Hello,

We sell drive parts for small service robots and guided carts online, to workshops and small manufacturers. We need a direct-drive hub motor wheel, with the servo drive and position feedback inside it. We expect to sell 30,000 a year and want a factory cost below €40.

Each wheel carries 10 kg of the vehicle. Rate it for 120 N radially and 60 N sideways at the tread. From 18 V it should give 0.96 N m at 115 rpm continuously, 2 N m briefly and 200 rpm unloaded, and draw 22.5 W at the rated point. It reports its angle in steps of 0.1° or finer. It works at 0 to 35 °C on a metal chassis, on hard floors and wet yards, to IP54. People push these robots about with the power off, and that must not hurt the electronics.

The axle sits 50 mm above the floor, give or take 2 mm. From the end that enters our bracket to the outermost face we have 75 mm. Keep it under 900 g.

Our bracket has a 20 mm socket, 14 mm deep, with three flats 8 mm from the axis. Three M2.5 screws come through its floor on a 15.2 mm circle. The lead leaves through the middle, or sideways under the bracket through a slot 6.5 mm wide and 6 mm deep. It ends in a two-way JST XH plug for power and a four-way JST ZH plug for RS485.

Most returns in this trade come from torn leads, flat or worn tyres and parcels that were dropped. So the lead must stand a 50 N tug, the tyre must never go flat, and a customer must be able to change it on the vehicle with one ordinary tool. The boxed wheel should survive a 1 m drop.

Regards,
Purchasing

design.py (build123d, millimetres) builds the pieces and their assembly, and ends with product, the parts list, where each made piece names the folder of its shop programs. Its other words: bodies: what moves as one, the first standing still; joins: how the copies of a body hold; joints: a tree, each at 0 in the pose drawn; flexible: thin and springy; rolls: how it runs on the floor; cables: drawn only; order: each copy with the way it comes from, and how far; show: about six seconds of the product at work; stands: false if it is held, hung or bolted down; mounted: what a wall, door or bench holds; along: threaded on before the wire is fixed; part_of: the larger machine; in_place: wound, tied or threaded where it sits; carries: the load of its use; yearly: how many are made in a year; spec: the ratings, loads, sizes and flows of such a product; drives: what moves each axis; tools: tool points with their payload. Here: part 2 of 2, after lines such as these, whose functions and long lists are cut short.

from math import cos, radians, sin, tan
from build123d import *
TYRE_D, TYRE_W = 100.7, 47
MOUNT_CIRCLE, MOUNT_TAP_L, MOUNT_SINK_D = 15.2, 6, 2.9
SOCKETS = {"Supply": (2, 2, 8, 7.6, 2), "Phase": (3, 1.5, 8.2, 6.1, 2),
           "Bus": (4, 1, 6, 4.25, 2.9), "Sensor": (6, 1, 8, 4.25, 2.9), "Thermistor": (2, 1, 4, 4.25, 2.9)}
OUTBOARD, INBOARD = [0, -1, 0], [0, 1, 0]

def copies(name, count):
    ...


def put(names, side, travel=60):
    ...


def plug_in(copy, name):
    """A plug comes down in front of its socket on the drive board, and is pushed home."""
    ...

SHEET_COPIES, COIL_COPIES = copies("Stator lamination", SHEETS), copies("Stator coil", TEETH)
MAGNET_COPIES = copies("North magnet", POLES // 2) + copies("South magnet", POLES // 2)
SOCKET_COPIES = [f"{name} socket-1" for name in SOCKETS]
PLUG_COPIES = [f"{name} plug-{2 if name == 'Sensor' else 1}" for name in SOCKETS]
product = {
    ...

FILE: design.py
    "order": [
        {"put": ["Shaft-1"]},
        put("Cable stop-1", OUTBOARD),  # crimped on the harness, whose inner plugs then leave by the window
        put("Cable seal-1", INBOARD),
        {"group": "wound stator", "steps": [
            {"put": SHEET_COPIES[:1]},
            *[put(sheet, OUTBOARD, 5) for sheet in SHEET_COPIES[1:]],
            *[{"put": [coil], "in_place": "wound"} for coil in COIL_COPIES],
            put("Thermistor-1", INBOARD, 10),
        ]},
        put("@wound stator", OUTBOARD),
        {"group": "sensor", "steps": [{"put": ["Sensor board-1"]}, put("Upright socket-1", INBOARD, 10), put("Sensor plug-1", INBOARD, 10)]},
        put("@sensor", OUTBOARD),
        put(copies("Sensor screw", 2), OUTBOARD),
        put("Thermal pad-1", INBOARD),
        {"group": "drive", "steps": [{"put": ["Drive board-1"]}, put(SOCKET_COPIES, INBOARD, 10)]},
        put("@drive", INBOARD),
        put(copies("Board screw", 3), INBOARD),
        *[plug_in(plug, name) for plug, name in zip(PLUG_COPIES, SOCKETS)],
        {"group": "rotor", "steps": [
            {"put": ["Rotor ring-1"]},
            put("Inboard cover-1", INBOARD),
            put(["Inboard bearing inner ring-1", "Inboard bearing outer ring-1"], OUTBOARD),
            put("Magnet spacer-1", OUTBOARD),
            put(MAGNET_COPIES, OUTBOARD),
        ]},
        put("@rotor", INBOARD),  # a hollow pilot screwed to the boss enters the 6704 before the magnets reach the iron, and guides them past it
        put("Wave washer-1", OUTBOARD),
        {"group": "end", "steps": [
            {"put": ["Rotor end-1"]},
            put(["Outboard bearing inner ring-1", "Outboard bearing outer ring-1"], INBOARD),
            put("Encoder magnet-1", INBOARD),
        ]},
        put("@end", OUTBOARD),  # the 6900 finds its bore before the spigot meets the ring
        put("Tyre-1", OUTBOARD),
        put("Cap-1", OUTBOARD),
        put(copies("Cap screw", 3), OUTBOARD),
        put(["Power plug-1", "Signal plug-1"], INBOARD, 20),  # snapped over the harness's crimped contacts
    ],
    "rolls": {"along": [1, 0, 0], "wheels": [["wheel", "Tyre-1"]], "driven_by": "wheel"},
    "show": [{"move": {"wheel": 180}, "seconds": 2}, {"move": {"wheel": -180}, "seconds": 2.5}, {"move": {"wheel": 0}, "seconds": 1.5}],
    "carries": [{"on": ["Tyre-1"], "newtons": 120, "way": [0, 0, 1]}],
    "stands": False,
    "mounted": ["Shaft-1"],
    "part_of": "mobile robot",
    "spec": {
        "grams": 830, "volts": 18, "watts": 22.5, "ip": 54, "size": [TYRE_D, None, None],
        "mates": [["Shaft-1", f"PCD {MOUNT_CIRCLE}"]],
        "loads": [{"on": "Tyre-1", "newtons": 120, "way": [0, 0, 1], "at": [0, 0, 0]}, {"on": "Tyre-1", "newtons": 60, "way": [0, 1, 0], "at": [0, 0, 0]},
                  {"joint": "wheel", "newton_metres": 2}],
    },
}
